We keep getting asked by steel fabricators for a laser machine that cuts long, heavy tube, and I'd like us to have our own line. Each one is sold to a single customer before we start it, about 30 a year. It takes round tube from 15 to 350 mm and square up to 200 mm, 12 m long and up to 500 kg. It loads by itself with four of the heaviest tubes waiting, cuts, and puts finished parts of up to 6 m down at the side, short ones apart from long ones. Material is most of the customer's cost, so the scrap end should stay under 250 mm. They expect cuts placed within 0.1 mm per metre, feed of at least 50 m/min and at least 70 rpm on the tube.

Halls give us 30 by 7.5 m of floor, 4 m of height and a slab good for a 20 t machine. Supply is 400 V three-phase with 45 kW for the machine, and air at 8 bar. The 6 kW fibre source, chiller and fume fan stand apart on their own feeds; the fibre has a QBH plug and mustn't bend tighter than 200 mm. It has to pass ISO 11553-1 for laser machines, and nobody may walk into moving tube. It travels by ordinary lorry and goes together at the customer's.

I want our build cost under 140,000 euros without source, chiller and fan. We have the usual machine builder's shop: lathes, machining centres, welding, grinding, paint, sheet-metal work and saws for stock up to 6 m. Foundries, forges, gear cutters, heat treaters, moulders, platers, extruders and automation dealers are all within a day's drive.

# The design

**What moves, and how the scrap end gets short**

Either the head travels along a resting tube, or the tube travels past a fixed head. A travelling head needs 12 m of light-tight enclosure. With a fixed beam the cabin is only 1.8 m long, so the tube moves. The price is floor: 12 m before the beam and room for parts behind it. My bed comes to 25.9 m, which the 30 m hall allows.

Two chucks, one pushing and one guiding, would be cheapest. But the pushing chuck stops behind the guiding one, with its finger tips 586 mm short of the beam, and everything it still holds is scrap. That misses 250 mm by far. So I add a third chuck on the outfeed side. It takes hold of the tube and pulls the tail through the middle chuck, whose farther pair of rollers lies 180 mm before the beam. The middle carriage can also run past the beam, under the raised nozzle, and hold the tube from the other side.

With the rear carriage parked, there are 12.3 m between its fingers and the cabin wall, so a 12 m tube loads outside the cabin.

**Bed and travel**

A ball screw can't do the long travel: one of 50 mm, 13 m long, whirls at about 80 rpm with both ends fixed, and even with a 50 mm lead I need 1,000. All three carriages therefore run on one pair of size 35 rails and share one hardened helical rack. Each has a 4.4 kW servo, a 10:1 reducer and a 63.66 mm pinion. That gives 18 N m × 10 / 0.0318 m, less losses, or 5.4 kN. The motors sit in oblong seats with 2 mm either way, to set the backlash.

At 30 a year a cast bed would have to pay for a very large pattern. I weld it from S235 hollow section instead, in five lengths of 5,180 mm that suit our saws and a lorry. After welding, the seats for rails and rack are ground flat, and drilled together with the deck ledges. The sections are bolted through 20 mm end plates and dowelled once level. The longest free span of a top beam is about 2.2 m. With 4.5 kN in its middle, the 100 × 200 × 10 section sags 0.19 mm if its ends were free to turn and 0.05 mm if they were fixed.

The deck plates are laser-cut and their ledges drilled, so ten round holes wouldn't reliably meet over 4.8 m. The middle pair is round and locates the plate. The other eight are 6.6 × 10.6 mm slots, which take up 2.3 mm either way on an M6.

**Chucks**

Middle and outfeed chucks need an open bore. I make it 371 mm, which leaves 10 mm round the largest tube and passes a 200 mm square, 283 mm over its corners. Fabricators will want rectangular tube too, which rules out four jaws on one scroll, so each chuck has two self-centring pairs. A 100 mm air cylinder in the rotor drives a toothed linking ring, and pinions pass that on to two opposite slides. Each jaw moves 169 mm and grips from 15 to 353 mm with no change of jaws. The middle chuck has rollers, so that tube slides through while it turns; the outfeed chuck has toothed jaws. Otherwise the two are built from the same pieces, the second carriage as a mirror image, which halves the number of different parts and helps the cost.

The rear chuck only holds the tube's end, so its cylinders can sit on the axis and move 45° wedges inside a slim nose. The nose enters the cabin while the carriage's covers stay 210 mm outside. Its jaws move 60 mm, and stepped fingers cover 15 to 355 mm in three ranges. Both sides of a rectangular tube must fall within one range.

All three turn through 7:1 reducers and 5:1 gears: 15 N m × 35, less losses, is 500 N m at 80 rpm. A 500 kg tube of 350 mm has about 500 × 0.175² = 15 kg m², so 500 N m would bring the tube alone to speed in about 0.26 s; the chucks' own inertia comes on top. At the 1,250 N m peak the rear pinion carries 6.3 kN on 25 mm of module 4 tooth, roughly 200 MPa at the root. These gears are 42CrMo4, hobbed and hardened. Housings and face plates are laser-cut plate, with only their seats and the shroud's rim milled.

**Getting tube in and parts out**

Five chain stations hold the waiting tubes. Blocks every 355.6 mm make five pockets, each wide enough for a 350 mm tube. Four heavy tubes at a friction of 0.2 need 3.9 kN of pull; 500 N m on a 65 mm sprocket radius gives 7.7 kN. Arms with V cradles then carry the tube over the bed. With 170 kg at 1,135 mm beyond its guide block, the 60 × 100 × 6 arm sees just under 50 MPa.

Six supports take the tube from the arms. Their rollers rise from 762 to 1,262 mm, just under a 15 mm tube on the 1,270 mm axis. They sink as the rear carriage comes, which is arched and clears the centring posts by 85 mm. Each lift gives 3.4 kN, against 1.7 kN for its 170 kg share of the tube.

Four similar lifts carry tipping plates on the outfeed side. When down and level they pass 13 mm under the ring carriages, so the control holds those carriages until the plates are down. A plate that simply tipped would drop the part on the rail, so a sheet first runs out 400 mm to bridge it. The first plate serves a table for short parts and the other three serve the racks.

**Head, leads and enclosure**

The bought head moves ±160 mm across and 480 mm down. The smallest tube needs 477 mm. These strokes are short enough for ball screws. The slides are aluminium plate on a steel portal with its own feet. The fibre loops over the roof at a radius of 305 mm, which the 4 m of height allows. Carriage cables run in chains behind the bed, and lift cables pass through its bulkheads. The drives sit in a sealed, water-cooled bay that opens from the back of the cabin.

A fence, light barriers and a scanner guard the people. A stop blocks the laser and brakes the drives at once, then removes torque half a second later.

**Assembly and service**

Rails and rack go on first, then lifts, decks and panels. The carriages' ball blocks run on from the bed's ends, the bench-built carriages are lowered onto them, and the end caps close the bed. Portal, cabin, hood, electrics, loader, racks and fence follow. The slag tray rests in the deck and lifts out by its hand slots.

**Check against the brief**

- Tube size and length: met for tube true to size. Round 15 to 350 mm, 200 mm square, 12 m. The open ring jaws leave a 350 mm tube only 1.5 mm a side, so one that is oversize or bent may not enter. Tube is commonly allowed to be 1% over, or 1.75 mm a side, so these jaws must open wider; the stroke for that has to be worked out. The rear fingers open to 355 mm and leave such a tube 0.75 mm a side, so whether they pass over a bent end has to be tried. Square tube lies turned by 29° in the arms' cradles and has to settle flat on the supports' rollers, which is to be tested.
- 500 kg: lifts and arms carry their shares; the grip is to be tested. Four rear jaws press with 12.6 kN in all before wedge friction. At a friction of 0.2 that holds 2.5 kN, or 440 N m on a 350 mm tube. A full-weight tube would therefore slip at 5 m/s², and the rear chuck can't pass on its drive's full torque. So the control takes half a second to bring such a tube to full feed or full turn, and as long to brake it from there. That needs 500 × 2 = 1.0 kN along the tube and 15 × 16.8 / 0.175 = 1.4 kN round it, under 1.8 kN together.
- Four tubes waiting: met for room, with five pockets. The cross pin of the shaft sprocket that the motor's chain drives sees 182 MPa in shear at rated torque but 437 MPa at peak, so the control holds both loader drives to their rated 500 N m. The pins drawn, to ISO 2338, are unhardened, so even 182 MPa isn't shown to hold. They must become hardened ones to ISO 8734, and the pressure in the shaft's hole has to be worked out.
- Parts to 6 m, short ones apart: the racks span 6.6 m and the three plates 4.6 m; unloading is to be tested. Very short pieces can fall through the 70 mm between beam and first plate. They land in the slag tray, except that a thin one can drop into the bed through the 17 mm between tray and plate, so the tray must reach closer. Whether picking them out of it will do is a question for the buyer.
- Scrap end: met at about 180 mm only if the last part is about 620 mm or longer. The outfeed jaws need 140 mm of tube past the beam while the rear chuck still holds its end: 586 + 140 - 180 mm, plus up to 70 mm inside the fingers. A last part of 570 mm still leaves 586 + 140 + 70 - 570 mm, or 226 mm; below about 550 mm the 250 mm is missed. The nesting therefore keeps a part of at least 570 mm for the end of each tube; whether orders without one may leave more scrap is a question for the buyer.
- 0.1 mm per metre: missed round large tube, and to be tested along it. Both gears of a chuck's drive are cut with 0.2 mm of play, so the rear pair has 0.4 mm at 200 mm radius, or 0.35 mm on a 350 mm tube. Adjustable motor seats or sprung split pinions must take that out. Thin tube sags between supports, and it is mainly the middle chuck that straightens it at the cut.
- Speed: met on ratings, 60 m/min and 80 rpm. At 60 m/min a travel motor's 4.4 kW leaves at most 4.4 kN, not the full 5.4 kN.
- Floor: met, 26.7 × 6.2 m over the feet.
- Height: met by the finished line, at 3.37 m, but missed while it goes up. The cabin is one weldment that is lowered over the portal, which takes 2.2 + 2.55 = 4.75 m even before the head slides are on. For a 4 m hall it has to be split.
- Mass: about 16 t, an estimate to be confirmed by weighing.
- Power: met on ratings, with a limit in the control. The motors' shaft ratings add up to 40.9 kW and the 24 V supply to 1 kW, and losses of a tenth would take that past 45 kW. So the control never runs the lifts of the supports and of the receiving plates together. At least four lifts of 1 kW then stand still, which leaves 37.9 × 1.1 = 41.7 kW. The load on that 24 V supply still has to be totalled.
- Air: to be tested. Everything works from 8 bar, but the grip above counts on the full 8 bar at the cylinders, with nothing lost in valves and hoses.
- Fibre: missed. It has 305 mm in the roof chain, but several corners between the floor and the chain, and down to the head, are led at 120 mm or less. They need wider sweeps.
- ISO 11553-1: missed as it stands, and to be tested once the openings are closed. Cabin and hood have openings large enough for a chuck, so stray light is my main doubt. Both openings need laser-proof curtains or shutters that close round chuck and tube. The roof's hole of 680 × 1,580 mm must be covered too, round head slides and cable chain. What still escapes, also under the hood's front curtain, has to be measured at full power. Raw sheet edges would cut hands, so all of them are deburred before painting.
- Nobody in the moving tube: missed beside the cabin, where only the scanner closes the way from the operator's lane. ISO 13855 asks for 850 mm plus 1,600 mm per second of stopping, so 1,650 mm for the tube's half second, and the cabin's front corner is 775 mm from the largest tube. A fence or a locked gate must close that way. On the lane's other side only the short-part table, at most 790 mm high, bars the way to the racks, so a fence must close that too. The outer sides are closed by fence and light barriers. At the loader's outer corner the light barrier's post stands 220 mm from the fence's end post, centre to centre, which leaves 165 mm open. At 430 mm it would leave 375 mm, enough to squeeze through. How long tube and loader run on after a stop has to be measured, to confirm the light barriers' distance. The loader, 1.1 m behind its barrier, may take about 0.15 s; if it takes longer, the barrier must move out.
- Lorry: met for the bed, which travels as five sections. The hood is one weldment 2.72 m deep, too wide to stand upright on a lorry, so it has to travel on its back on an open one.
- 140,000 euros: not costed. Bought parts and shop hours have to be priced before release. The welded bed, the shared rack and the common ring-chuck pieces serve it.

**Open points**

The model that follows has none of these changes yet.

- Its release waits for the closed openings, fibre sweeps, split cabin, longer slag tray, wider ring jaws, chuck drives without play, hardened loader pins and the closed ways beside the cabin.
- It also waits for the pricing of parts and hours, and for the buyer's two answers, as a no to either would change the machine.

design.py (build123d, millimetres) builds the pieces and their assembly, and ends with product, the parts list, where each made piece names the folder of its shop programs. Its other words: bodies: what moves as one, the first standing still; joins: how the copies of a body hold; joints: a tree, each at 0 in the pose drawn; stops: copies that meet at the end of a range; loops: pins that close a linkage; couples: gears, screws, belts and cables; cables: drawn only; order: each copy with the way it comes from, and how far; show: about six seconds of the product at work; stands: false if it is held, hung or bolted down; mounted: what a wall, door or bench holds; yearly: how many are made in a year; spec: the ratings, loads, sizes and flows of such a product; drives: what moves each axis; tools: tool points with their payload. Part 1 of 6:

FILE: design.py
"""Three-chuck fibre laser tube cutting line with chain loader, for tube of 15 to 350 mm and 12 m.

x runs along the bed from the left fence, y = 0 is the tube axis, and the operator stands at -y.
A piece that occurs once in its unit is drawn about that unit's datum; the others about their own.
"""

import math
from collections import defaultdict
from contextlib import contextmanager
from dataclasses import dataclass, replace
from functools import partial

from build123d import *


UP, DOWN, RIGHT, LEFT, BACK, FRONT = (0, 0, 1), (0, 0, -1), (1, 0, 0), (-1, 0, 0), (0, 1, 0), (0, -1, 0)
CUT = Mode.SUBTRACT
S235, DC01, C45, CRMO, ALU = "mild steel S235", "steel DC01", "steel C45", "alloy steel 42CrMo4", "aluminium 6061-T6"
S355, CASE_STEEL = "structural steel S355", "case-hardening steel 16MnCr5"
WHITE, GREY, DARK, BLACK, YELLOW = "#f1f1f1 paint", "#858585 paint", "#4a4a4c paint", "#222224 paint", "#e3bf2e paint"
BLACKENED, ZINC, BRIGHT = "blackened steel", "zinc steel", "steel"

# Metric fasteners: coarse pitch, clearance hole, head diameter, key size, nut across flats and height
PITCH = {3: 0.5, 4: 0.7, 5: 0.8, 6: 1, 8: 1.25, 10: 1.5, 12: 1.75, 16: 2, 20: 2.5, 22: 1.5, 24: 3}  # M22 is the fine thread of an ISO 6432 cylinder
TAP_DRILL = {3: 2.5, 4: 3.3, 5: 4.2, 6: 5, 8: 6.8, 10: 8.5, 12: 10.2, 16: 14, 20: 17.5, 22: 20.5, 24: 21}
CLEARANCE = {3: 3.4, 4: 4.5, 5: 5.5, 6: 6.6, 8: 9, 10: 11, 12: 13.5, 16: 17.5}
CAP_HEAD = {3: (5.5, 2.5), 4: (7, 3), 5: (8.5, 4), 6: (10, 5), 8: (13, 6), 10: (16, 8), 12: (18, 10), 16: (24, 14)}
BUTTON_HEAD = {5: (9.5, 2.75, 3), 6: (10.5, 3.3, 4)}
NUT = {6: (10, 5.2), 8: (13, 6.8), 12: (18, 10.8), 16: (24, 14.8), 24: (36, 21.5)}
SCREW_LENGTHS = (8, 10, 12, 16, 20, 25, 30, 35, 40, 45, 50)
ANCHOR_HOLE = 18  # M16 floor anchors, set on site


@dataclass(frozen=True)
class Screws:
    """A set of like screws: where their heads seat, and the way that the heads face."""

    d: int
    length: int
    way: tuple
    seats: list
    kind: str = "ISO4762"

    def moved(self, *places):
        way = tuple(round(v, 9) for v in (places[0] * Pos(self.way)).position - places[0].position)
        return replace(self, way=way, seats=[tuple((place * Pos(seat)).position) for place in places for seat in self.seats])

    def threads(self, start, end):
        """The tapped holes that a bought part has for them, between two depths under the heads."""
        deep = lambda seat, depth: [round(s - w * depth, 3) for s, w in zip(seat, self.way)]
        return [{"male": False, "d": self.d, "pitch": PITCH[self.d], "from": deep(seat, start), "to": deep(seat, end)} for seat in self.seats]


@dataclass(frozen=True)
class Guide:
    """A size of profile rail and ball block. The rail's foot lies on z = 0 and runs along x."""

    name: str
    rail: tuple  # width, height
    block: tuple  # length, width
    height: float
    holes: tuple  # along, across
    screw: int
    grip: float  # rail left under a screw's head
    pitch: int  # of the rail's holes

    def rail_screws(self, span, reach):
        """One in every hole of a rail that spans that far."""
        return Screws(self.screw, self.grip + reach, UP, [(x, 0, self.grip) for x in pitched(span, self.pitch)])

    def block_screws(self, through):
        """Through a plate of that thickness on top of the block."""
        length = stock_length(through + self.screw)
        return Screws(self.screw, length, UP, [(x, y, self.height + through) for x in both(self.holes[0] / 2) for y in both(self.holes[1] / 2)])


@dataclass(frozen=True)
class GearMotor:
    """A servo on its planetary reducer. The mounting face is z = 0 and the keyed shaft points to +z."""

    reducer: tuple  # diameter, length
    motor: tuple  # flange, length
    pilot: tuple  # diameter, height
    shaft: tuple  # diameter, length
    key: tuple  # width, height over the shaft, length
    bolt_circle: float
    screw: int

    def screws(self, through):
        return Screws(self.screw, stock_length(through + 1.2 * self.screw), UP, [(*p, through) for p in around(self.bolt_circle / 2, 4, 45)])

    def end_screw(self, through):
        """The screw that holds a pinion on the shaft."""
        return Screws(self.screw, stock_length(through + 1.5 * self.screw), UP, [(0, 0, self.shaft[1] + through)])

    def socket(self):
        """Where its cable plugs in, coming from the shaft's end."""
        return (self.motor[0] / 2 + 12, 0, 69 - self.reducer[1] - self.motor[1])


def stock_length(least):
    return next(n for n in SCREW_LENGTHS if n >= least)


def both(size, middle=0):
    return middle - size, middle + size


def polar(radius, angle):
    return radius * math.cos(math.radians(angle)), radius * math.sin(math.radians(angle))


def around(radius, count, start=0):
    return [polar(radius, start + 360 * k / count) for k in range(count)]


def spaced(first, last, count):
    return [first + (last - first) * k / (count - 1) for k in range(count)]


def pitched(span, pitch):
    """As many holes at that pitch as a span takes, about its middle."""
    steps = int((span[1] - span[0] - 24) // pitch)
    return spaced(*both(steps * pitch / 2, sum(span) / 2), steps + 1)


def chain_centres(links):
    """The distance between two like sprockets that a chain of so many links fits."""
    return (links - SPROCKET_TEETH) / 2 * CHAIN_PITCH


def other_leg(links, leg):
    """How far those sprockets lie apart one way, if they are that far apart the other."""
    return math.sqrt(chain_centres(links) ** 2 - leg ** 2)


def frame(origin, x, z):
    """A place whose x and z axes point those ways."""
    return Location(Plane(origin, x_dir=x, z_dir=z))


GUIDE_35 = Guide("HGH35CA", (34, 29), (112, 70), 55, (50, 50), 8, 17, 80)
GUIDE_25 = Guide("HGH25HA", (23, 22), (104, 48), 40, (50, 35), 6, 13, 60)
RACK_PITCH = 125  # of the screws in a bought rack
TUBE_Z = 1270  # the tube axis
BEAM_X = 15150  # the laser beam

# Bed
BED_X0, SECTION, SECTIONS = 290, 5180, 5  # sections within the saw's 6 m
BED_X1 = BED_X0 + SECTIONS * SECTION
BED_HALF, BEAM_Y = 550, 500
TOP_BEAM, TOP_BEAM_Z = (100, 200, 10), (500, 700)
LOW_BEAM, LOW_BEAM_Z = (100, 150, 8), (100, 250)
BED_INSIDE = BEAM_Y - TOP_BEAM[0] / 2
PLATE = 20  # end plates, bulkheads, seats and foot brackets
RAIL_Z = TOP_BEAM_Z[1] + PLATE
DECK_Z, DECK_T, DECK_HALF = 650, 3, 425
LEDGE_Y, LEDGE_T = (BED_INSIDE - 60, BED_INSIDE), 10
RAIL_SEAT_Y, RACK_SEAT_Y = (-530, -470), (430, 530)
TRAVEL_RACK_Y, TRAVEL_RACK_H, TRAVEL_PINION_D = (435, 461), 29, 63.66  # module 3 helical, 20 teeth
RAIL_SCREWS = GUIDE_35.rail_screws((0, SECTION), 18)
TRAVEL_RACK_SCREWS = Screws(8, 35, UP, [(x, 450, RAIL_Z + 18) for x in pitched((0, SECTION / 2), RACK_PITCH)])
RACK_PIN, RACK_PIN_AT = (10, 40), [(x, 450) for x in both(9.5 * RACK_PITCH, SECTION / 4)]
SPLICE_BOLTS = Screws(16, 60, LEFT, [(-PLATE, y, z) for y in both(385) for z in (170, 560)])
SPLICE_PIN, SPLICE_PIN_AT = (16, 2 * PLATE), [(y, 375) for y in both(480)]
DECK_SCREWS = Screws(6, 12, UP, [(x, y, DECK_Z + DECK_T) for x in spaced(200, SECTION - 200, 5) for y in both(410)], "ISO7380")
DECK_SHIFT = (2, 0)  # the middle pair of screws locates a deck; the others have that much more room either way, in slots under their heads
PANEL, PANEL_T, PANEL_Z, PANEL_GAP_Z = SECTION / 2, 2, (105, 704), (600, 635)
PANEL_SCREWS = Screws(6, 12, FRONT, [(x, -BED_HALF - PANEL_T, z) for x in both(800) for z in (175, 660)], "ISO7380")
TROUGH_Y, TROUGH_Z = 725, 364  # for the cable chains, behind the bed
TROUGH_SCREWS = replace(PANEL_SCREWS, length=16, seats=PANEL_SCREWS.seats[1::2]).moved(Pos(0, -PANEL_T, 0))
FOOT_X = [520, *[1680 + 1860 * k for k in range(14)]]
FOOT_Y, FOOT_PAIR, FOOT_PAD = 600, 55, 100
BULKHEAD_X = [1680, 14700, 22400, 24300]  # besides those that carry the lifts
END_CAP_Z, END_CAP_LENGTHS = (110, 785), (380, 190)
CAP_SCREWS = Screws(6, 16, LEFT, [(-PANEL_T, y, z) for y in both(395) for z in (260, 470)], "ISO7380")
STOP_Y, STOP_Z, BUFFER = -415, 735, (40, 30)  # the lane of the carriages' end stops; buffer diameter and length
SUPPORT_X = [3050, 5085, 6900, 8940, 11020, 13220]
RECEIVER_X = [15660, 16980, 18840, 20700]  # the first takes short parts to their table; it and the second stand under the roofs
SUPPORT_HOLE, RECEIVER_HOLE, SLAG_HOLE = ((-110, 190), 235), ((-450, 450), 280), ((-380, 90), 300)  # along and half across

# Lifts of the tube supports and receiving plates
LIFT_STROKE = 500
COLUMN_X, COLUMN_HALF, COLUMN_Z = both(10), 130, (15, 660)
LIFT_WALL_X = COLUMN_X[0] - GUIDE_25.height
LIFT_RAIL_Y, LIFT_RAIL_Z, LIFT_BLOCK_Z = 95, (30, 650), 585
LIFT_RAILS = [frame((COLUMN_X[0], y, 0), UP, LEFT) for y in both(LIFT_RAIL_Y)]
LIFT_BLOCKS = [rail * Pos(LIFT_BLOCK_Z, 0, 0) for rail in LIFT_RAILS]
LIFT_RAIL_SCREWS = GUIDE_25.rail_screws(LIFT_RAIL_Z, 17)
LIFT_MOTOR = GearMotor((90, 110), (100, 200), (68, 8), (22, 50), (6, 2.5, 16), 80, 6)
LIFT_PINION_D, LIFT_RACK_W, LIFT_PINION_Z = 42.44, 24, 560  # module 2 helical, 20 teeth
LIFT_RACK_Y, LIFT_RACK_Z = (-45, -LIFT_PINION_D / 2), (40, 600)
LIFT_MOTOR_PLACE = frame((LIFT_WALL_X - PLATE, 0, LIFT_PINION_Z), BACK, RIGHT)
LIFT_RACK_SCREWS = Screws(6, 30, LEFT, [(COLUMN_X[0] - 15, -36, z) for z in pitched(LIFT_RACK_Z, RACK_PITCH)])
LIFT_STOP_Z = [LIFT_BLOCK_Z + way * (GUIDE_25.block[0] / 2 + CAP_HEAD[8][0] / 2) - LIFT_STROKE * (way < 0) for way in (1, -1)]
LIFT_STOPS = Screws(8, 16, LEFT, [(COLUMN_X[0], LIFT_RAIL_Y - 19, z) for z in LIFT_STOP_Z])

# Supports: a carrying roller, and on the last four two posts that centre the tube
SUPPORT_ROLLER, SUPPORT_ROLLER_Z = (76, 400), 724  # diameter, length
ROLLER_BEARING = (20, 47, 14)  # 6204
FORK_T, FORK_HALF, FORK_W = 8, SUPPORT_ROLLER[1] / 2 + 4, 80
AXLE_SCREWS = [Screws(10, 25, way, [(0, way[1] * (FORK_HALF + FORK_T), SUPPORT_ROLLER_Z)]) for way in (FRONT, BACK)]
SUPPORT_ROLLER_BORES = (((ROLLER_BEARING[1] - 0.03, ROLLER_BEARING[2]),),) * 2  # tight, as the outer rings turn
SUPPORT_AXLE_STEPS = [(20.01, 18), (25, SUPPORT_ROLLER[1] - 2 * ROLLER_BEARING[2]), (20.01, 18)]
CENTRING_X, CENTRING_Z, CENTRING_HALF, CENTRING_W = 115, (665, 725), 280, 90
POST_Y, POST_STROKE, POST = 235, 205, (25, 130)
CENTRING_SCREWS = Screws(8, 20, DOWN, [(CENTRING_X, y, CENTRING_Z[0] - 10) for y in both(100)])
CENTRING_COVER_SCREWS = Screws(5, 10, RIGHT, [(CENTRING_X + CENTRING_W / 2 + 2, y, 690) for y in both(240)], "ISO7380")

# Receiving plates, drawn fully down and level
RECEIVER, RECEIVER_T, RECEIVER_TOP = (880, 566), 4, 762
RECEIVER_RAISED, RECEIVER_UNLOADS, RECEIVER_TILT, RECEIVER_TILT_MAX = 100, 380, 32, 35  # it unloads that much higher than it is parked, and goes right down only when level
RIB_T, RIB_LOW = 12, DECK_Z + 8
RIB_X = RECEIVER[0] / 2 - RIB_T  # the inner faces of the two ribs
TILT_HINGE, TILT_BAR = (-200, 722), (40, 2 * RIB_X - 1)  # y and z; diameter and length
TILT_EYE, TILT_FOOT, TILT_X, YOKE_Y = (0, 722), (0, 330), 60, (45, 85)  # the cylinder's two pins, its plane, and the bar that it pushes
TILT_CYLINDER, EYE, EYE_W = (80, 93, 25), (20, 40), 30  # bore, side of the barrel, rod; an eye's bore and outside, and its screw's shoulder

# Their run-outs: a second sheet slides out from under each plate and bridges the rail
RUN_OUT, RUN_OUT_Y, RUN_OUT_Z, RUN_OUT_HALF = 400, (-RECEIVER[1] / 2, 200), (744, 748), RIB_X - 4
TIE_Y, GUIDE_Z, GUIDE_X, RUN_OUT_X = (RUN_OUT_Y[0], RUN_OUT_Y[0] + 10), 683, 400, 355  # the last two: guide bars and cylinder
LUG_Y, GUIDE_BUSH, GUIDE_BAR_END = [(-262, -242), (-150, -130)], (30, 34, 20), 275
GUIDE_SCREWS = Screws(12, 30, FRONT, [(x, TIE_Y[0], GUIDE_Z) for x in both(GUIDE_X)])
RUN_OUT_CYLINDER = (25, 30, 10)  # ISO 6432: bore, barrel, rod

# Carriages. The datum is on the floor under the front face of the chuck's housing plate
REAR_X, MIDDLE_X, OUTFEED_X = 1355, 14660, 25460
TRAVEL = {"X1": (-50, 12580), "X2": (-10, 1190), "X3": (-9870, 80)}
CARRIAGE_T = 25
CARRIAGE_Z = (RAIL_Z + GUIDE_35.height, RAIL_Z + GUIDE_35.height + CARRIAGE_T)
TRAVEL_MOTOR = GearMotor((146, 170), (180, 250), (100, 10), (32, 73), (10, 3, 50), 130, 10)
MESH_SHIFT = (0, 2)  # it slides toward the rack to set the backlash
CHUCK_MOTOR = GearMotor((146, 165), (180, 235), (90, 10), (40, 99), (12, 3, 44), 130, 10)
TRAVEL_MOTOR_Y = TRAVEL_RACK_Y[0] - TRAVEL_PINION_D / 2
STRIKER = 40
REAR_STRIKER_X, RING_STRIKER_X = -465, -225
END_STOPS = {(axis, way): (x + end - way * STRIKER / 2, way)
             for axis, x in (("X1", REAR_X + REAR_STRIKER_X), ("X2", MIDDLE_X + RING_STRIKER_X), ("X3", OUTFEED_X - RING_STRIKER_X)) for end, way in zip(TRAVEL[axis], (1, -1))}
DRIVE_MODULE, DRIVE_BACKLASH = 4, 0.2
PINION_Z, PINION_HUB, PINION_RECESS = (24, 84.5), 64, (52, 10)  # along the chuck's axis from the housing
PINION_SCREW = CHUCK_MOTOR.end_screw(5.5)
RECESS = 3  # a chuck's bearing is centred in a recess of the housing, from whose floor the rotor's z is counted
SEAT_PLAY = 0.12  # of the large centring seats; the rest is trued by dial gauge before the screws are tightened
IN_RECESS, HOUSING_BACK = Pos(0, 0, -RECESS), RECESS - CARRIAGE_T
AIR_BAR, CHUCK_CYLINDER = 8, (100, 115, 32)  # bore, side of the barrel, rod

# Ring chucks, middle and outfeed, as drawn for the middle one. The chuck's own z runs toward the jaws and its x toward the drive
RING_PLATE_X, RING_BLOCK_X, RING_MOTOR_X, HORN_Y = (-270, 400), (-208, 335), -145, 470
RING_R, RING_FOOT_HALF, GUSSET_Y = 458, 330, 235
RING_BEARING, RING_HOLE = (474, 614, 56), 560  # crossed roller bearing XSU 14 0544, 32 holes on 498 and on 590
RING_TEETH, RING_PINION_TEETH, RING_PINION_W = 160, 32, 34
RING_DRIVE_R = DRIVE_MODULE * (RING_TEETH + RING_PINION_TEETH) / 2
RING_GEAR_Z, FACE_Z, FACE_D, CHUCK_BORE = (56, 81), (210, 230), 912, 371  # the bore of the sleeve's tube
RING_OUTER_SCREWS = Screws(12, 45, DOWN, [(*polar(295, 11.25 * k), HOUSING_BACK + RECESS) for k in (2, *range(3, 30, 2), 30)])  # every second hole; none behind the motor
RING_INNER_SCREWS = Screws(12, 45, UP, [(*p, RING_GEAR_Z[1]) for p in around(249, 8, 37.5)])
PILLAR_SCREWS = Screws(12, 170, UP, [(*polar(298, angle), FACE_Z[1]) for angle in (125, 161, 305, 341)])
SLEEVE_D, SLEEVE_Z = 400, (-92, FACE_Z[0] + RECESS)  # ground; it centres face plate, linking rings and gear on the bearing
SLEEVE_FIT, CENTRING_RING_Z = SLEEVE_D + SEAT_PLAY, (RING_GEAR_Z[0] - 20, RING_GEAR_Z[0])
SLEEVE_SCREWS = Screws(5, 30, UP, [(*p, FACE_Z[1]) for p in around(193, 4, 45)])
SPACER_SCREWS = Screws(6, 60, DOWN, [(*p, CENTRING_RING_Z[0]) for p in around(208.5, 3)])
AIR_RING_D, AIR_RING_Z = (460, 500), (SLEEVE_Z[0] + 20, HOUSING_BACK)  # rotor and stator
AIR_RING_SCREWS = Screws(8, 30, DOWN, [(0, y, HOUSING_BACK - 12) for y in both(330)])
AIR_COLLAR_SCREWS = [Screws(8, 40, (*polar(1, angle), 0), [(*polar(SLEEVE_D / 2 + 40, angle), SLEEVE_Z[0] + 10)], "ISO4026") for angle in (45, 135)]
SHROUD_START, SHROUD_SWEEP, RIM_CUTTER = -42, 264, 16
SHROUD_SCREWS = [Screws(6, 16, (0, *polar(1, angle)), [(0, *polar(RING_R + 2, angle))], "ISO7380") for angle in (-30, 50, 130, 210)]
DRIVE_COVER_X, DRIVE_COVER_HALF, DRIVE_COVER_Z = (300, 490), 190, -155
DRIVE_COVER_SCREWS = Screws(6, 16, DOWN, [(335, y, -CARRIAGE_T - 2) for y in both(DRIVE_COVER_HALF + 20)], "ISO7380")
MOTOR_COVER_Y, MOTOR_COVER_TOP, MOTOR_COVER_HALF = (302, 545), 1420, 115
MOTOR_COVER_SCREWS = Screws(6, 16, UP, [(x, MOTOR_COVER_Y[0] - 20, CARRIAGE_Z[1] + 2) for x in both(80)], "ISO7380")

# Their jaws: a cylinder's rack turns a toothed ring
JAW_MODULE, JAW_BACKLASH, SYNC_TEETH, JAW_PINION_TEETH = 3, 0.25, 148, 20
SYNC_R, JAW_PINION_R = JAW_MODULE * SYNC_TEETH / 2, JAW_MODULE * JAW_PINION_TEETH / 2
JAW_STROKE, JAW_OPEN = 169, 176.5  # grips 15 to 353
SLIDE_X, SLIDE_LINE, SLIDE_Z = (225, 440), 35, (FACE_Z[1] + GUIDE_25.height, FACE_Z[1] + GUIDE_25.height + 20)
JAW_PINION_ANGLE = math.degrees(math.asin((SLIDE_LINE + JAW_PINION_R) / (SYNC_R + JAW_PINION_R)))
JAW_PINION_AT = polar(SYNC_R + JAW_PINION_R, JAW_PINION_ANGLE)
SLIDE_SPACE = JAW_PINION_AT[0] + JAW_PINION_R * math.radians(JAW_PINION_ANGLE - 270)  # a tooth space of the slide's rack
QUARTERS = [Rot(0, 0, 90 * k) for k in range(4)]
JAW_RAIL_X, JAW_BLOCK = (186, FACE_D / 2), Pos(404, 0, FACE_Z[1])
JAW_RAIL_SCREWS = GUIDE_25.rail_screws((JAW_RAIL_X[0] + 5, JAW_RAIL_X[1] + 5), 17)
SYNC_Z, SYNC_T = (FACE_Z[0] - 20.4, FACE_Z[0] - 40.7), 20  # pair A, pair B
SYNC_PINION_Z, SYNC_PINION_STEPS, SYNC_PIN_Z = (FACE_Z[0] - 41, FACE_Z[0] - 1), [(66, 18), (44, 22)], (FACE_Z[0] - 30, FACE_Z[0] - 12)
JAW_SHAFT_Z, JAW_SHAFT_STEPS = 62.2, [(24.96, 168), (40, 41), (66, 18)]
JAW_BUSH = (25, 28, 20)
JAW_CYLINDERS = [Rot(0, 0, JAW_PINION_ANGLE + angle) for angle in (135, 315)]  # x along the stroke
JAW_RACK_X, JAW_RACK_Y = (-195, 20), (-246, -SYNC_R + JAW_MODULE)
JAW_CYLINDER_X, JAW_CYLINDER_Z = (-224, 12), (FACE_Z[0] - CHUCK_CYLINDER[1], FACE_Z[0])
JAW_CYLINDER_Y, JAW_PISTON_X = JAW_RACK_Y[0] - 0.1 - CHUCK_CYLINDER[1] / 2, (JAW_CYLINDER_X[0] + 10, JAW_CYLINDER_X[0] + 40)  # the barrel backs the rack
JAW_CYLINDER_SCREWS = Screws(10, 35, UP, [(x, y, FACE_Z[1]) for x in (-200, -15) for y in both(42, JAW_CYLINDER_Y)])
JAW_HOSE_AT, JAW_PORT_X, JAW_PORT_Z, JAW_HOSE_HOLE = [(-130, -182), (-75, -211)], (-205, -10), 125, 13  # from the air ring through the gear to each end of a cylinder
JAW_RACK_SCREW = Screws(8, 30, RIGHT, [(JAW_RACK_X[1] + 15, -235, SYNC_T / 2)])
RISER_X, RISERS, JAW_T, JAW_HALF = (300, 360), (13, 55), 20, 127
JAW_ROLLER, JAW_BEARING = (40, 216), (12, 28, 8)  # 6001
JAW_ROLLER_BORES = (((JAW_BEARING[1] - 0.02, JAW_BEARING[2]),),) * 2
JAW_AXLE_STEPS = [(12.01, 12), (15, JAW_ROLLER[1] - 2 * JAW_BEARING[2]), (12.01, 12)]
JAW_AXLE_SCREWS = [Screws(6, 25, way, [(JAW_OPEN + JAW_ROLLER[0] / 2, way[1] * JAW_HALF, JAW_T / 2)]) for way in (FRONT, BACK)]
RISER_HOLES = [(x, 0) for x in (315, 345)]

# Rear chuck
RUNNER_X, REAR_BLOCK_X, REAR_MOTOR_X = (-520, 140), (-440, 80), -260
REAR_ARCH, REAR_SKIRT_Y, REAR_SKIRT_Z = ((-370, 310), 960), -460, 1090
REAR_RIB_Y, REAR_RIB_TOP = 270, 1280  # two ribs tie the housing to the bridge
REAR_BEARING, REAR_HOLE, REAR_BEARING_SINK = (210, 380, 40), 320, 13  # crossed roller bearing RU297G, 16 counterbored holes on 240 and on 350
REAR_TEETH, REAR_PINION_TEETH, REAR_PINION_W, REAR_DRIVE_ANGLE = 100, 20, 48, 36
REAR_DRIVE_R = DRIVE_MODULE * (REAR_TEETH + REAR_PINION_TEETH) / 2
REAR_CHUCK = frame((0, 0, TUBE_Z), FRONT, RIGHT)
REAR_DRIVE = REAR_CHUCK * Pos(*polar(REAR_DRIVE_R, -REAR_DRIVE_ANGLE), -CARRIAGE_T) * Rot(0, 0, -90 - REAR_DRIVE_ANGLE)
REAR_GEAR_Z, NOSE, NOSE_Z, NOSE_END_D, NOSE_PLATE_T, NOSE_SPIGOT = (40, 65), (280, 15), (97, 525), 290, 20, 6
NOSE_BORE, NOSE_FACE, FLANGE_Z = NOSE[0] - 2 * NOSE[1] + 0.5, NOSE_Z[1] + NOSE_PLATE_T, 34  # the bore is honed
NOSE_FLANGE_STEPS = [(REAR_BEARING[0] - 0.03, REAR_GEAR_Z[1] - FLANGE_Z), (NOSE_END_D, NOSE_Z[0] - REAR_GEAR_Z[1]), (NOSE_BORE - 0.06, NOSE_SPIGOT)]
NOSE_PLATE_STEPS = [(NOSE_BORE - 0.06, NOSE_SPIGOT), (NOSE_END_D, NOSE_PLATE_T)]
REAR_OUTER_SCREWS = Screws(12, 45, UP, [(*p, REAR_BEARING[2] - 1 - REAR_BEARING_SINK) for p in around(175, 8, 22.5 - REAR_DRIVE_ANGLE)])  # every second hole
REAR_INNER_SCREWS = Screws(12, 70, DOWN, [(*p, 1 + REAR_BEARING_SINK) for p in around(120, 8, 22.5)])
MASTER_X, MASTER_Y, MASTER_Z, KEEPER_T, KEEPER_LIP = (23, 140), (-22, 30), (NOSE_FACE, NOSE_FACE + 16), 25, 8
NOSE_WALL_R = (NOSE[0] - NOSE[1]) / 2
NOSE_SCREWS = (Screws(8, 45, DOWN, [(*p, REAR_GEAR_Z[1]) for p in around(NOSE_WALL_R, 8)]), Screws(8, 60, UP, [(*p, NOSE_FACE + KEEPER_T) for p in around(NOSE_WALL_R, 8, 22.5)]))
KEEPER_SCREWS = Screws(10, 40, UP, [(x, y, NOSE_FACE + KEEPER_T) for x, y in ((78, 46), (40, 80))])
WEDGE_STROKE, FINGER_STROKE, WEDGE_T, WEDGE_HALF, WEDGE_END, WEDGE_SLIT = 60, 60, 20, 124.4, 517, 17  # the wedges run in the nose's bore
WEDGE_PIN, WEDGE_PIN_D, WEDGE_PIN_L = (42, 438), 16, 25  # radius and z
WEDGE_SLOT_W = WEDGE_PIN_D + 0.1
DRAW_LENGTH, DRAW_HOLES, DRAW_ROD = 118, [(x, y) for x in both(44.5) for y in both(44.5)], 130  # the last: how far the rod's shoulder stands out
DRAW_FACES = (335, FLANGE_Z)  # front and rear cylinder
DRAW_PILLAR_Z = (NOSE_Z[0] + NOSE_SPIGOT, DRAW_FACES[0] - DRAW_LENGTH)
DRAW_SCREWS = (Screws(10, 140, UP, [(*p, DRAW_FACES[0]) for p in DRAW_HOLES]), Screws(10, 200, DOWN, [(*p, DRAW_FACES[1] - DRAW_LENGTH) for p in DRAW_HOLES]))
DRAW_PORTS = [(72, -16), (-72, 10 - DRAW_LENGTH)]  # x and z of the mouths of a cylinder's two elbows
TAB_X, TAB_Y = both(18, WEDGE_PIN[0]), (11, 29)
FINGER_X, FINGER_RUN, FINGER_Z, FINGER_T, FINGER_TOOTH = 7.5, 55, [MASTER_Z[1] + z for z in (0, 31, 51, 71)], 14, (4, 1.5)  # three steps grip 15 to 355
FINGER_SCREWS = Screws(8, 45, UP, [(x, 0, FINGER_Z[1]) for x in (30, 46)]), Screws(8, 65, UP, [(90, 0, FINGER_Z[2])])
UNION_Z = DRAW_FACES[1] - DRAW_LENGTH
UNION_OUTLET_Z, UNION_D, UNION_INLET_Z = UNION_Z - 42, 60, UNION_Z - 105
UNION_SCREW = Screws(8, 30, DOWN, [(0, 215, HOUSING_BACK - 10)])
REAR_COVER_X, REAR_COVER_SIDES, REAR_COVER_TOP = (-522, -165, 145), (-400, -290), 1680
REAR_COVER_FAR = [(230, REAR_COVER_TOP), (620, 1230), (620, 830)]
SKIRT_SLOT_Z, SKIRT_NOTCH_X = (1062, 1078), (-209, 11)
REAR_COVER_SCREWS = [Screws(6, 16, FRONT, [(-CARRIAGE_T / 2, REAR_SKIRT_Y - 2, z) for z in (850, 1020)], "ISO7380"), Screws(6, 16, LEFT, [(RUNNER_X[0] - 4, y, 1010) for y in both(300)], "ISO7380")]
FEELER_Z, FEELER = 1545, 530

# Cable chains behind the bed
CHAIN_Y, CHAIN_TOP, CHAIN_R, CHAIN_T, CHAIN_STUB = (585, 705), CARRIAGE_Z[1] - 10, 210, 50, 180
CHAIN_SCREWS = Screws(6, 16, UP, [(0, y, CARRIAGE_Z[1]) for y in both(54, sum(CHAIN_Y) / 2)])
RING_CHAIN_X, REAR_CHAIN_X = -100, -260

HEAD_FACE_X, NOZZLE_Z, HEAD_HEIGHT = -75.5, 1755, 364
HEAD_SCREWS = Screws(6, 25, RIGHT, [(HEAD_FACE_X + 12, y, NOZZLE_Z + z) for y in both(50) for z in (111, 187)])  # the head's 100 x 76 pattern
Y_STROKE, Z_STROKE, FOCUS_STROKE = 160, 480, 12
Z_PLATE_X, Z_PLATE_HALF, Z_PLATE_Z = (HEAD_FACE_X - 20, HEAD_FACE_X), 95, (1845, 2540)
CROSS_X, CROSS_HALF, CROSS_Z = (Z_PLATE_X[0] - GUIDE_25.height - 25, Z_PLATE_X[0] - GUIDE_25.height), 180, (1775, 2660)
SEAT_X, SEAT_Y, PORTAL_Z = (CROSS_X[0] - GUIDE_25.height - 24.5, CROSS_X[0] - GUIDE_25.height), (-360, 460), (1900, 2200)
PORTAL_BEAM, PORTAL_COLUMN, PORTAL_Y = (150, 300, 10), (150, 150, 8), 810
PORTAL_X = SEAT_X[0] - PORTAL_BEAM[0] / 2
Y_RAILS, Y_RAIL_SPAN, Y_BLOCK = [frame((SEAT_X[1], 0, z), BACK, RIGHT) for z in both(115, sum(PORTAL_Z) / 2)], both(345), 125
Z_RAILS, Z_RAIL_SPAN, Z_BLOCK_Z = [frame((CROSS_X[1], y, 0), UP, RIGHT) for y in both(62)], (1790, 2530), (2330, 2470)
Y_BLOCKS = [rail * Pos(y, 0, 0) for rail in Y_RAILS for y in both(Y_BLOCK)]
Z_BLOCKS = [rail * Pos(z, 0, 0) for rail in Z_RAILS for z in Z_BLOCK_Z]
Y_RAIL_SCREWS, Z_RAIL_SCREWS = (GUIDE_25.rail_screws(span, 17) for span in (Y_RAIL_SPAN, Z_RAIL_SPAN))
BLOCK_REACH = GUIDE_25.block[0] / 2 + CAP_HEAD[8][0] / 2
Y_STOPS = Screws(8, 16, RIGHT, [(SEAT_X[1], y, sum(PORTAL_Z) / 2 + 96) for y in both(Y_BLOCK + Y_STROKE + BLOCK_REACH)])
Z_STOPS = Screws(8, 16, RIGHT, [(CROSS_X[1], 81, z) for z in (Z_BLOCK_Z[0] - Z_STROKE - BLOCK_REACH, Z_BLOCK_Z[1] + BLOCK_REACH)])

# Their ball screws: z runs along the screw to its motor from the bearing bracket, and x toward the plate that moves
SCREW_GAP, SCREW_BRACKET, SCREW_END, SLIDE_MOTOR = GUIDE_25.height / 2, 115, 72, (80, 175)
Y_SCREW = frame((SEAT_X[1] + SCREW_GAP, SEAT_Y[1] - 100, sum(PORTAL_Z) / 2), RIGHT, BACK)
Z_SCREW = frame((CROSS_X[1] + SCREW_GAP, 0, CROSS_Z[1] - 100), RIGHT, UP)
BALL_SCREWS = {"Y": (20, -245, -480), "Z": (10, -160, -710)}  # lead, nut and far bearing
BRACKET_SCREWS = Screws(6, 25, RIGHT, [(12 - SCREW_GAP, y, z) for y in both(42) for z in (15, 80)])
SLIDE_MOTOR_SCREWS = Screws(6, 20, UP, [(*p, SCREW_BRACKET + 8) for p in around(45, 4, 45)])
BALL_NUT_SCREWS = Screws(6, 30, RIGHT, [(SCREW_GAP + 20, y, z) for y in both(19) for z in both(20)])
COUPLING_SCREWS = [Screws(5, length, RIGHT, [(r + length, 0, z)], "ISO4026") for r, length, z in ((7.5, 8, 62), (9.5, 6, 90))]
FAR_BEARING, FAR_BEARING_AXIS, FAR_BEARING_FLANGE = (80, 49, 20), 30, 12.5  # EF15: width, height, thickness; it is let into the plate
FAR_BEARING_SCREWS = Screws(8, 25, RIGHT, [(FAR_BEARING_FLANGE - FAR_BEARING_AXIS, y, -FAR_BEARING[2] / 2) for y in both(30)])
POCKET_W, POCKET_DEPTH = FAR_BEARING[2] + 2, FAR_BEARING_AXIS - SCREW_GAP

# The cable chain over the roof
LOOP_X, LOOP_Y, LOOP_T, LOOP_TOP = (HEAD_FACE_X - 90, HEAD_FACE_X), (-475, CROSS_HALF), 45, 3370
LOOP_ARM_Z, MAST_Z, LOOP_SLEEVE_Z = (2375, 2425), (2380, 2780), 2480
LOOP_ARM_SCREWS = Screws(6, 20, RIGHT, [(HEAD_FACE_X + 8, y, sum(LOOP_ARM_Z) / 2) for y in (-82, -45)])
LOOP_END_SCREWS = Screws(6, 20, RIGHT, [(HEAD_FACE_X + 8, LOOP_Y[0] + LOOP_T / 2, z) for z in both(12, sum(LOOP_ARM_Z) / 2)])
MAST_SCREWS = Screws(6, 16, BACK, [(sum(CROSS_X) / 2, CROSS_HALF + 3, z) for z in (2420, 2620)])
LOOP_FOOT_SCREWS = Screws(6, 12, BACK, [(x, CROSS_HALF + 3, MAST_Z[1] - 40) for x in both(28, sum(LOOP_X) / 2)])
SLAG_TRAY_X, SLAG_TRAY_Z, HAND_SLOT = (SLAG_HOLE[0][0] + 8, 50), 380, (120, 32)

# Cabin and hood
CABIN_X, CABIN_Y, CABIN_TOP, HOOD_END, HOOD_TOP, SKIN, SKIN_FOOT = (14290, 16090), (-950, 1250), 2550, 19150, 2010, 2, 20
FRAME_TUBE, FRAME_FOOT_T = (60, 60, 3), 10
FRAME_Y = (CABIN_Y[0] + SKIN + 30, CABIN_Y[1] - SKIN - 30)
CABIN_FRAME_X, HOOD_PANEL = (CABIN_X[0] + SKIN + 30, CABIN_X[1] - SKIN - 30), (HOOD_END - CABIN_X[1]) / 2
HOOD_FRAME_X = (CABIN_X[1] + 32, CABIN_X[1] + HOOD_PANEL, HOOD_END - SKIN - 30)
HOOD_POST, HOOD_FOOT_Y, HOOD_ANCHOR_Y = (60, 140, 5), (700, 1350), (735, 1310)  # the roof hangs out from three back posts on long feet
HOOD_POST_Y = (CABIN_Y[1] - SKIN - HOOD_POST[1], CABIN_Y[1] - SKIN)
ROOF_HOLE = ((14660, 15340), (-660, 920))
CHUCK_WAY = [(-595, 1430), (-315, 1745), (490, 1745), (755, 1430), (755, SKIN_FOOT)]
DOOR_X, DOOR_Z, DOOR_OPEN, HINGE_Z = (15110, 15825), (1315, CABIN_TOP - 8), 100, (1480, 2300)
DOOR_HINGE = (DOOR_X[0] - 2.5, CABIN_Y[0] - 8)  # hinges and switch
WINDOW_X, WINDOW_Z, WINDOW_T = (15220, 15735), (1430, 2375), 5
WINDOW_SCREWS = Screws(6, 16, FRONT, [(x, CABIN_Y[0], z) for x in (WINDOW_X[0] - 18, WINDOW_X[1] + 18) for z in (WINDOW_Z[0] - 18, WINDOW_Z[1] + 18)], "ISO7380")
LEDGE_X, LEDGE_FRONT, LEDGE_Z, LEDGE_LIP = (15830, HOOD_END), -1370, (1410, 1445), 1315
CURTAIN_T, CURTAIN_Z, FLAP_Z, CURTAIN_BACK = 3, (875, LEDGE_LIP + 50), (720, DOOR_Z[0] - 5), -700
CURTAIN_SCREWS = Screws(6, 16, FRONT, [(x, LEDGE_FRONT, LEDGE_LIP + 25) for x in spaced(LEDGE_X[0] + 60, LEDGE_X[1] - 60, 5)], "ISO7380")
SIDE_CURTAIN_SCREWS = Screws(6, 16, RIGHT, [(SKIN, y, LEDGE_LIP + 25) for y in (LEDGE_FRONT + 50, CABIN_Y[0] - 50)], "ISO7380")
FLAP_SCREWS = Screws(6, 12, FRONT, [(x, CABIN_Y[0] + SKIN - CURTAIN_T, FLAP_Z[1] - 30) for x in both(300, sum(DOOR_X) / 2)], "ISO7380")
SWITCH_Z, ARMATURE_X, ARMATURE_Y = 2000, (DOOR_X[1] - 50, DOOR_X[1] - 5), (CABIN_Y[0] + SKIN + 10, CABIN_Y[0] + 25)  # the magnet meets its armature face to face
SWITCH_SCREWS = Screws(5, 45, BACK, [(DOOR_X[1] + 30, CABIN_Y[0] + SKIN + 45, z) for z in both(25, SWITCH_Z)])
ARMATURE_SCREWS = Screws(5, 16, BACK, [(sum(ARMATURE_X) / 2, ARMATURE_Y[0] + 7, z) for z in both(25, SWITCH_Z)])
FUME_SPIGOT, FUME_AT = (200, 2, 80), (15450, 260)  # diameter, wall and length; for the fume fan's hose
ISOLATOR, ISOLATOR_AT = (150, 250, 120), frame((CABIN_X[0], -775, 1225), FRONT, LEFT)  # in the left wall, with its handle outside
ISOLATOR_SCREWS = Screws(5, 20, UP, [(x, y, 8) for x in both(34) for y in both(34)])
SCANNER, SCANNER_AT = (80, 80, 80), frame((CABIN_X[0], -775, 1620), FRONT, LEFT)  # its field closes the way from the lane to the loader
SCANNER_SCREWS = Screws(5, 10, DOWN, [(x, 0, -SKIN) for x in both(28)])

# Console, about its middle on the floor under the cabin's front wall
CONSOLE_X, CONSOLE_HALF, CONSOLE_BACK, CONSOLE_Z, CONSOLE_LEAN = 14680, 310, -90, (1010, 1580), 9
CONSOLE_FACE = Pos(0, -250, CONSOLE_Z[0]) * Rot(90 - CONSOLE_LEAN, 0, 0)  # y up the face, z out of it
CONSOLE_SLOPE = (CONSOLE_Z[1] - CONSOLE_Z[0]) / math.cos(math.radians(CONSOLE_LEAN))
SCREEN, SCREEN_Y, BUTTON_Y, BUTTON_X, KEYBOARD_HOLE_Y = (570, 355), 365, 95, spaced(-205, 205, 6), 36
SCREEN_STUDS = [(x, y) for x in both(SCREEN[0] / 2 - 12) for y in both(SCREEN[1] / 2 - 12, SCREEN_Y)]
CONSOLE_SCREWS = [Screws(5, 10, way, [(way[0] * (CONSOLE_HALF + SKIN), CONSOLE_BACK - 20, z) for z in both(220, sum(CONSOLE_Z) / 2)], "ISO7380") for way in (LEFT, RIGHT)]
CONSOLE_ARM, CONSOLE_ARM_Z, TRAY_Y, TRAY_HALF = (120, 120, 4), 1300, (-560, -130), 280

# The drive bay in the back of the cabin is sealed against fume and cooled by the chiller's water
BAY_X, BAY_Y, BAY_Z, BAY_T = (CABIN_FRAME_X[0] + 33, CABIN_FRAME_X[1] - 33), (950, CABIN_Y[1] - SKIN), (500, 1900), 3
BAY_SLOT_Y, BAY_SLOT_X, SEAL_T, SEAL_LAP = (1075, 1200), ((BAY_X[0] + 25, BAY_X[1] - 25), (14400, 14780)), 4, 15  # cable ways in floor and top
BAY_COVER_SCREWS = Screws(6, 12, BACK, [(x, CABIN_Y[1] + SKIN, z) for x in CABIN_FRAME_X for z in spaced(BAY_Z[0] + 30, BAY_Z[1] - 30, 3)], "ISO7380")
DEVICES = {  # order code, width, height, depth, grams, and where each stands on the plate
    "Large drive": ("servo drive 400 V 5 kW, 17 A, 42 A peak, braking resistor and dynamic brake, safe stop 1, EtherCAT", 110, 250, 195, 4200, [(x, 1650) for x in spaced(15030, 15940, 8)]),
    "Small drive": ("servo drive 400 V 1 kW, 3.5 A, 11 A peak, braking resistor, brake output, safe stop 1, EtherCAT", 60, 170, 160, 1400, [(x, 1250) for x in (*spaced(15050, 15860, 10), 14440, 14530)]),
    "Main breaker": ("breaker 400 V 100 A, three poles, with earth bar", 150, 200, 110, 2200, [(15930, 850)]),
    "Contactor": ("contactor 400 V 115 A, 24 V coil, with mirror contact", 90, 120, 110, 2000, [(15930, 620), (15750, 620)]),
    "Branch breakers": ("busbar with eleven three-pole breakers 400 V: eight of 25 A and three of 16 A", 600, 90, 75, 4400, [(15500, 1050)]),
    "Control breaker": ("breaker 400 V 4 A, three poles", 54, 90, 75, 380, [(15650, 850)]),
    "Power supply": ("power supply 400 V to 24 V 40 A, with eight fused outputs", 110, 125, 110, 1900, [(15760, 850)]),
    "Safety relay": ("safety relay 24 V, two channels, PL e, with instant and delayed contacts", 135, 100, 110, 700, [(14480, 850)]),
    "Bus coupler": ("EtherCAT coupler 24 V with 16 inputs, 24 outputs and height control", 140, 100, 75, 520, [(14680, 850)]),
    "Valve island": ("valve island, 16 valves 5/2, 24 V 1 W, with regulator and pressure switch", 380, 90, 70, 2300, [(15320, 850)]),
    "Bay cooler": ("air to water heat exchanger 1.5 kW, with fan 24 V 40 W", 300, 500, 120, 11000, [(14780, 1580)]),
}
COOLER_PORTS = [(8, 0), (16, 40), (16, 70)]  # diameter and place: its lead, water in and water out
BOARD, BOARD_AT, BOARD_STAND = (140, 80, 1.6), (14950, 850), 10
BOARD_HOLES = [(x, y) for x in both(BOARD[0] / 2 - 5) for y in both(BOARD[1] / 2 - 5)]
BOARD_SUPPLY, BOARD_BANKS, BOARD_INLET_Y, BOARD_OUTLET_Y = (-63, 20), (-22, 34), -30, 28  # where its plugs stand
BOARD_SCREWS = Screws(3, 16, UP, [(*p, BOARD_STAND + BOARD[2]) for p in BOARD_HOLES])

# Loader: five stations
STATION_X, DRIVE_STATION = spaced(2685, 12185, 5), 3
PEDESTAL_HALF, PEDESTAL_Y, PEDESTAL_Z, PEDESTAL_T = 200, (-2830, -1070), (70, 1120), 8
PEDESTAL_INSIDE, PEDESTAL_FOOT_Y, PEDESTAL_FOOT_X = PEDESTAL_HALF - PEDESTAL_T, (-2745, -1185), 255
WALL_SEAM, WALL_GAP, OPEN_FRONTS = 790, 4, (3, 4)  # the walls are two plates, welded at three lands; the stations with a window in front
STUB, STUB_AT, STUB_LENGTH = (60, 60, 4), (160, 890), 200
CHAIN_PITCH, SPROCKET_TEETH, LINKS = 25.4, 16, {"Feed chain": 168, "Head chain": 52, "Motor chain": 36, "Arm chain": 48}  # 16B; the links set the centres
CHAIN_SHAFT, ARM_SHAFT, FEED_Z = (-2590, 920), (-1690, 880), 1155  # y and z
HEAD_SHAFT = (CHAIN_SHAFT[0] - other_leg(LINKS["Head chain"], FEED_Z - CHAIN_SHAFT[1]), FEED_Z)
TAIL_SHAFT = (HEAD_SHAFT[0] + chain_centres(LINKS["Feed chain"]), FEED_Z)
IDLER_TAKE_UP, MOTOR_TAKE_UP = 13, 6  # either way
SHAFT_D, SHAFT_PIN, COUPLING_X, COUPLING = 35, (10, 60), 975, (60, 180)
LINE_START, LINE_END = -330, 300
FEED_CHAIN_X, HEAD_CHAIN_X, MOTOR_CHAIN_X, ARM_CHAIN_X = -110, -300, -252, 252
SPROCKET_R, SPROCKET_HUB, SPROCKET_PIN, CHAIN_BAND = 55, 27, 17, (16, 20)  # root radius
BLOCK_LINKS, BLOCK_HEIGHT, BLOCK_WAY = 14, 35, (50, 1025)  # the locating blocks' pitch and height; width and floor of the notch that they return through
HEAD_RUN = frame((-PEDESTAL_HALF, *CHAIN_SHAFT), (0, HEAD_SHAFT[0] - CHAIN_SHAFT[0], FEED_Z - CHAIN_SHAFT[1]), LEFT)  # x along the head chain, y up from it
TENSIONER, TENSIONER_THROW = (60, 112), 15  # an eccentric under the head chain, turned up and clamped by its screw
TENSIONER_SEAT = HEAD_RUN * Pos(160, -SPROCKET_R - CHAIN_BAND[1] - TENSIONER[0] / 2, 0)
TENSIONER_SCREW = Screws(12, 120, UP, [(0, TENSIONER_THROW, TENSIONER[1])])
CHEEK_X, CHEEK_T, CHEEK_Y, CHEEK_Z = (-150, -80), 10, (-3105, -990), (1060, 1205)
BEARING_BOLT, BEARING_T = 65, 14
INSERT_SCREW = Screws(6, 6, BACK, [(0, SHAFT_D / 2 + 6, 37.5)], "ISO4026")
LOADER_MOTOR = GearMotor((150, 100), (150, 180), (80, 6), (35, 90), (10, 3, 40), 130, 10)
CHAIN_MOTOR_AT = (CHAIN_SHAFT[0] - 110, CHAIN_SHAFT[1] - other_leg(LINKS["Motor chain"], 110))
ARM_MOTOR_AT = (ARM_SHAFT[0] - other_leg(LINKS["Arm chain"], 230), ARM_SHAFT[1] - 230)
CHAIN_MOTOR_PLACE, ARM_MOTOR_PLACE = frame((-PEDESTAL_INSIDE, *CHAIN_MOTOR_AT), BACK, LEFT), frame((PEDESTAL_INSIDE, *ARM_MOTOR_AT), DOWN, RIGHT)
ARM, ARM_Y, ARM_Z, ARM_STROKE, ARM_PINION_D = (60, 100, 6), (-2620, -590), 1050, 880, 200
ARM_X = PEDESTAL_INSIDE - GUIDE_25.height - ARM[0] / 2
ARM_RAIL, ARM_RAIL_Y, ARM_BLOCK_Y = frame((ARM_X + ARM[0] / 2, 0, ARM_Z), BACK, RIGHT), (-2450, -1070), (-1490, -1135)
ARM_BLOCKS = [ARM_RAIL * Pos(y, 0, 0) for y in ARM_BLOCK_Y]
ARM_RAIL_SCREWS = GUIDE_25.rail_screws(ARM_RAIL_Y, 12)
ARM_STOPS = Screws(8, 12, RIGHT, [(ARM_X + ARM[0] / 2, y, ARM_Z + 19) for y in (ARM_BLOCK_Y[1] + BLOCK_REACH, ARM_BLOCK_Y[0] - ARM_STROKE - BLOCK_REACH)])
PAD_T, CATCH_Y, CATCH_ROD, CATCH_R, CATCH_LEG = 25, -2985, 10, 25, 75
ARM_RACK_Y, ARM_RACK_Z = (ARM_Y[0], ARM_SHAFT[0] + 50), (ARM_SHAFT[1] + ARM_PINION_D / 2, ARM_Z - ARM[1] / 2)
ARM_RACK_SCREWS = Screws(6, 20, DOWN, [(ARM_X, y, ARM_RACK_Z[1] - 10) for y in pitched(ARM_RACK_Y, RACK_PITCH)])
ARM_COVER_Y, ARM_COVER_SCREWS = (-3100, PEDESTAL_Y[1]), Screws(6, 12, RIGHT, [(PEDESTAL_HALF + 3, y, 1100) for y in (-2720, -1300)], "ISO7380")
GUARD_X, GUARD_Z = (-395, -25), (1030, 1320)
GUARD_SCREWS = Screws(6, 16, FRONT, [(x + CHEEK_T / 2, CHEEK_Y[0] - 3, z) for x, z in zip(CHEEK_X, (1100, 1170))], "ISO7380")
RAMP_X, RAMP_Y, RAMP_CREST, RAMP_ANGLE = (CHEEK_X[0] - 25, CHEEK_X[0]), (-1230, -790), (-1025, 1226), 30  # steep enough for dry square tube
RAMP_SCREWS = Screws(8, 35, LEFT, [(RAMP_X[0], y, 1150) for y in (-1200, -1140)])
CRADLE_SEAT, CRADLE_FLANKS, CRADLE_Z = (-815, 1105), (29, 60), (1195, 1240)  # the bottom of its V; slope and top of the near and the far flank
SLANT_GUARD = frame((PEDESTAL_HALF, *ARM_MOTOR_AT), (0, ARM_SHAFT[0] - ARM_MOTOR_AT[0], ARM_SHAFT[1] - ARM_MOTOR_AT[1]), RIGHT)
SLANT_GUARD_SCREWS = Screws(6, 12, UP, [(40, y, 2) for y in both(102)], "ISO7380")

TIE, TIE_X, TIE_Z, TIE_HOLE_X = (80, 80, 4), (2400, 7365, 12330), 490, (0, -140)
ALIGN_X, ALIGN_Y, ALIGN_Z, ALIGN_BRACKET_Y = 400, (-2600, -590), (735, 1085), (-2390, -1300)

# Unloading racks and the short-part table, standing on the floor
RACK_X, RACK_HALF, RACK_Y, RACK_TOP = spaced(17935, 23515, 4), 463, (-2165, -1015), 720
LEG, LEG_FOOT, LEG_FOOT_T, CROSS_BAR = (80, 80, 4), 160, 12, (60, 60, 3)
LEG_STUB, LEG_STUB_TOP = (70, 70, 5), 520  # the foot's stub stands inside the leg, screwed to its outer wall
LEG_SCREWS = Screws(12, 16, RIGHT, [(LEG[0] / 2, 0, z) for z in (350, 470)])
RACK_KNEE_Y, RACK_RAMP, RACK_RAMP_ANGLE = RACK_Y[1] + LEG[0] / 2, 290, 22
RACK_STOP, RACK_STOP_Z, RACK_BAR_Z = (80, 40, 3), (560, 885), (380, 200)
TABLE_X, TABLE_Y = 16258, RACK_Y[0] - LEG[0] / 2
TABLE_LEFT, TABLE_RIGHT, TABLE_BACK, TABLE_WING = -870, 545, -575, (-990, 790)

# Fence and light barriers
BAY, FENCE_BAYS, FENCE_BACK, END_BAYS = 1150, 23, 1760, 5
FENCE_POST, FENCE_HEIGHT, FENCE_FOOT, FENCE_FOOT_T = (60, 60, 3), 1310, 130, 10
FENCE_RAIL, FENCE_RAIL_Z = (25, 2), spaced(220, 1270, 6)
LANE_X, LANE_BAYS = (14175, 15150), 2  # the short fences of the operator's lane
BARRIER_AT, BARRIER_POST, BARRIER_HEIGHT, BARRIER_FOOT = [(0, -4210), (14100, -4210), (15160, -4210), (26400, -4190)], (50, 50, 3), 1700, 260
BARRIER_SCREWS = Screws(5, 30, RIGHT, [(BARRIER_POST[0] / 2 + 22, 0, z) for z in (320, 1480)])
POST_BUTTON_Z, POST_LEAD_Z = 1620, 200  # each post has a stop button on the side toward the machine


# ---------------------------------------------------------------- Features, each added to or cut from the part being built

PIECES, MAKERS = {}, {}
SKETCH_PLANES = {"x": (Plane.YZ, 1), "y": (Plane.XZ, -1), "z": (Plane.XY, 1)}


def made(name, material, finish, **more):
    def listed(make):
        PIECES[name], MAKERS[name] = {"folder": name.lower().replace(" ", "_").replace("-", "_"), "material": material, "finish": finish, **more}, make
        return make
    return listed


def bought(name, order_code, finish=None, grams=None, **more):
    def listed(make):
        PIECES[name], MAKERS[name] = {"bought": order_code, **({"finish": finish} if finish else {}), **({"grams": grams} if grams else {}), **more}, make
        return make
    return listed


def sketch_plane(axis, span):
    """The plane across that axis, at the end of the span from which a sketch is extruded."""
    plane, sign = SKETCH_PLANES[axis]
    return plane.offset(min(sign * v for v in span))


def pad(axis, span, corners, mode=Mode.ADD):
    """Extrudes an outline along x, y or z. Corners are (y, z), (x, z) or (x, y); a third number rounds one."""
    plane, radii = sketch_plane(axis, span), [c[2] if len(c) > 2 else 0 for c in corners]
    with BuildSketch(plane) as outline:
        Polygon(*[c[:2] for c in corners], align=None)
        for radius in set(radii) - {0}:
            spots = [Vector(c[:2]) for c, r in zip(corners, radii) if r == radius]
            fillet([v for v in outline.vertices() if any((Vector(v) - p).length < 0.01 for p in spots)], radius)
    extrude(outline.sketch, amount=abs(span[1] - span[0]), dir=plane.z_dir, mode=mode)


def rectangle(us, vs, radius=0):
    return [(us[0], vs[0], radius), (us[1], vs[0], radius), (us[1], vs[1], radius), (us[0], vs[1], radius)]


def mirrored(half):
    """The corners of an outline that is symmetric about its upright axis."""
    return [*half, *[(-c[0], *c[1:]) for c in reversed(half)]]


def block(xs, ys, zs, mode=Mode.ADD):
    with Locations((sum(xs) / 2, sum(ys) / 2, sum(zs) / 2)):
        Box(abs(xs[1] - xs[0]), abs(ys[1] - ys[0]), abs(zs[1] - zs[0]), mode=mode)


def disc(axis, span, d, *centres, mode=Mode.ADD):
    plane = sketch_plane(axis, span)
    with BuildSketch(plane) as circles:
        with Locations(*(centres or [(0, 0)])):
            Circle(d / 2)
    extrude(circles.sketch, amount=abs(span[1] - span[0]), dir=plane.z_dir, mode=mode)


def hexagon(span, across_flats, mode=Mode.ADD):
    pad("z", span, around(across_flats / math.sqrt(3), 6), mode)


def slots(axis, span, width, *centres):
    """Cuts slots with round ends, each between two centres."""
    plane = sketch_plane(axis, span)
    with BuildSketch(plane) as outline:
        for start, end in centres:
            SlotCenterPoint((Vector(start) + Vector(end)) / 2, end, width)
    extrude(outline.sketch, amount=abs(span[1] - span[0]), dir=plane.z_dir, mode=CUT)


def slid(points, shift):
    """The centres of slots that let those points move that far either way."""
    return [((u - shift[0], v - shift[1]), (u + shift[0], v + shift[1])) for u, v in points]


def tube(axis, span, section, centre=(0, 0)):
    """Cold-formed hollow section (width, height, wall), with corners of two walls' radius."""
    (w, h, wall), (u, v) = section, centre
    pad(axis, span, rectangle(both(w / 2, u), both(h / 2, v), 2 * wall))
    pad(axis, span, rectangle(both(w / 2 - wall, u), both(h / 2 - wall, v), wall), CUT)


def fold(axis, span, thickness, path, radius=None):
    """Folded sheet that lies on the left of the path; the inside radius is its thickness unless given."""
    radius, points = radius or thickness, [Vector(p) for p in path]
    ways = [(b - a).normalized() for a, b in zip(points, points[1:])]
    near, far = [], []
    for k, point in enumerate(points):
        before, after = ways[max(k - 1, 0)], ways[min(k, len(ways) - 1)]
        shift = Vector(0, 0, 1).cross(before + after) * (thickness / (1 + before.dot(after)))
        turn = before.cross(after).Z
        radii = (0, 0) if abs(turn) < 1e-9 else (radius + thickness, radius) if turn > 0 else (radius, radius + thickness)
        near.append((point.X, point.Y, radii[0]))
        far.append((point.X + shift.X, point.Y + shift.Y, radii[1]))
    pad(axis, span, near + far[::-1])


def turned(steps, bores=((), ())):
    """Revolves steps (diameter, length) about z, from z = 0, with bores (diameter, depth) from each end and 0.5 lead-ins."""
    length, outside, z = sum(step[1] for step in steps), [], 0
    for d, step in steps:
        outside += [(d / 2, z), (d / 2, z := z + step)]
    outside = [(outside[0][0] - 0.5, 0), (outside[0][0], 0.5), *outside[1:-1], (outside[-1][0], length - 0.5), (outside[-1][0] - 0.5, length)]
    with BuildSketch(Plane.XZ) as profile:
        Polygon((0, 0), *outside, (0, length), align=None)
        for start, way, end in ((0, 1, bores[0]), (length, -1, bores[1])):
            for d, depth in end:
                Polygon((0, start), (d / 2, start), (d / 2, start + way * depth), (0, start + way * depth), align=None, mode=CUT)
            for d, _ in end[:1]:
                Polygon((0, start), (d / 2 + 0.5, start), (d / 2, start + way * 0.5), (0, start + way * 0.5), align=None, mode=CUT)
    revolve(profile.sketch, Axis.Z)


def holes(d, depth, way, points):
    with Locations(*[Plane(point, z_dir=way) for point in points]):
        Cylinder(d / 2, depth, align=(Align.CENTER, Align.CENTER, Align.MAX), mode=CUT)


def clear(*sets):
    """Clearance holes for those screws."""
    for screws in sets:
        holes(CLEARANCE[screws.d], screws.length + 20, screws.way, screws.seats)


def tapped(*sets, past=20):
    """Threads for those screws, through the wall that they meet."""
    for screws in sets:
        holes(screws.d, screws.length + past, screws.way, screws.seats)
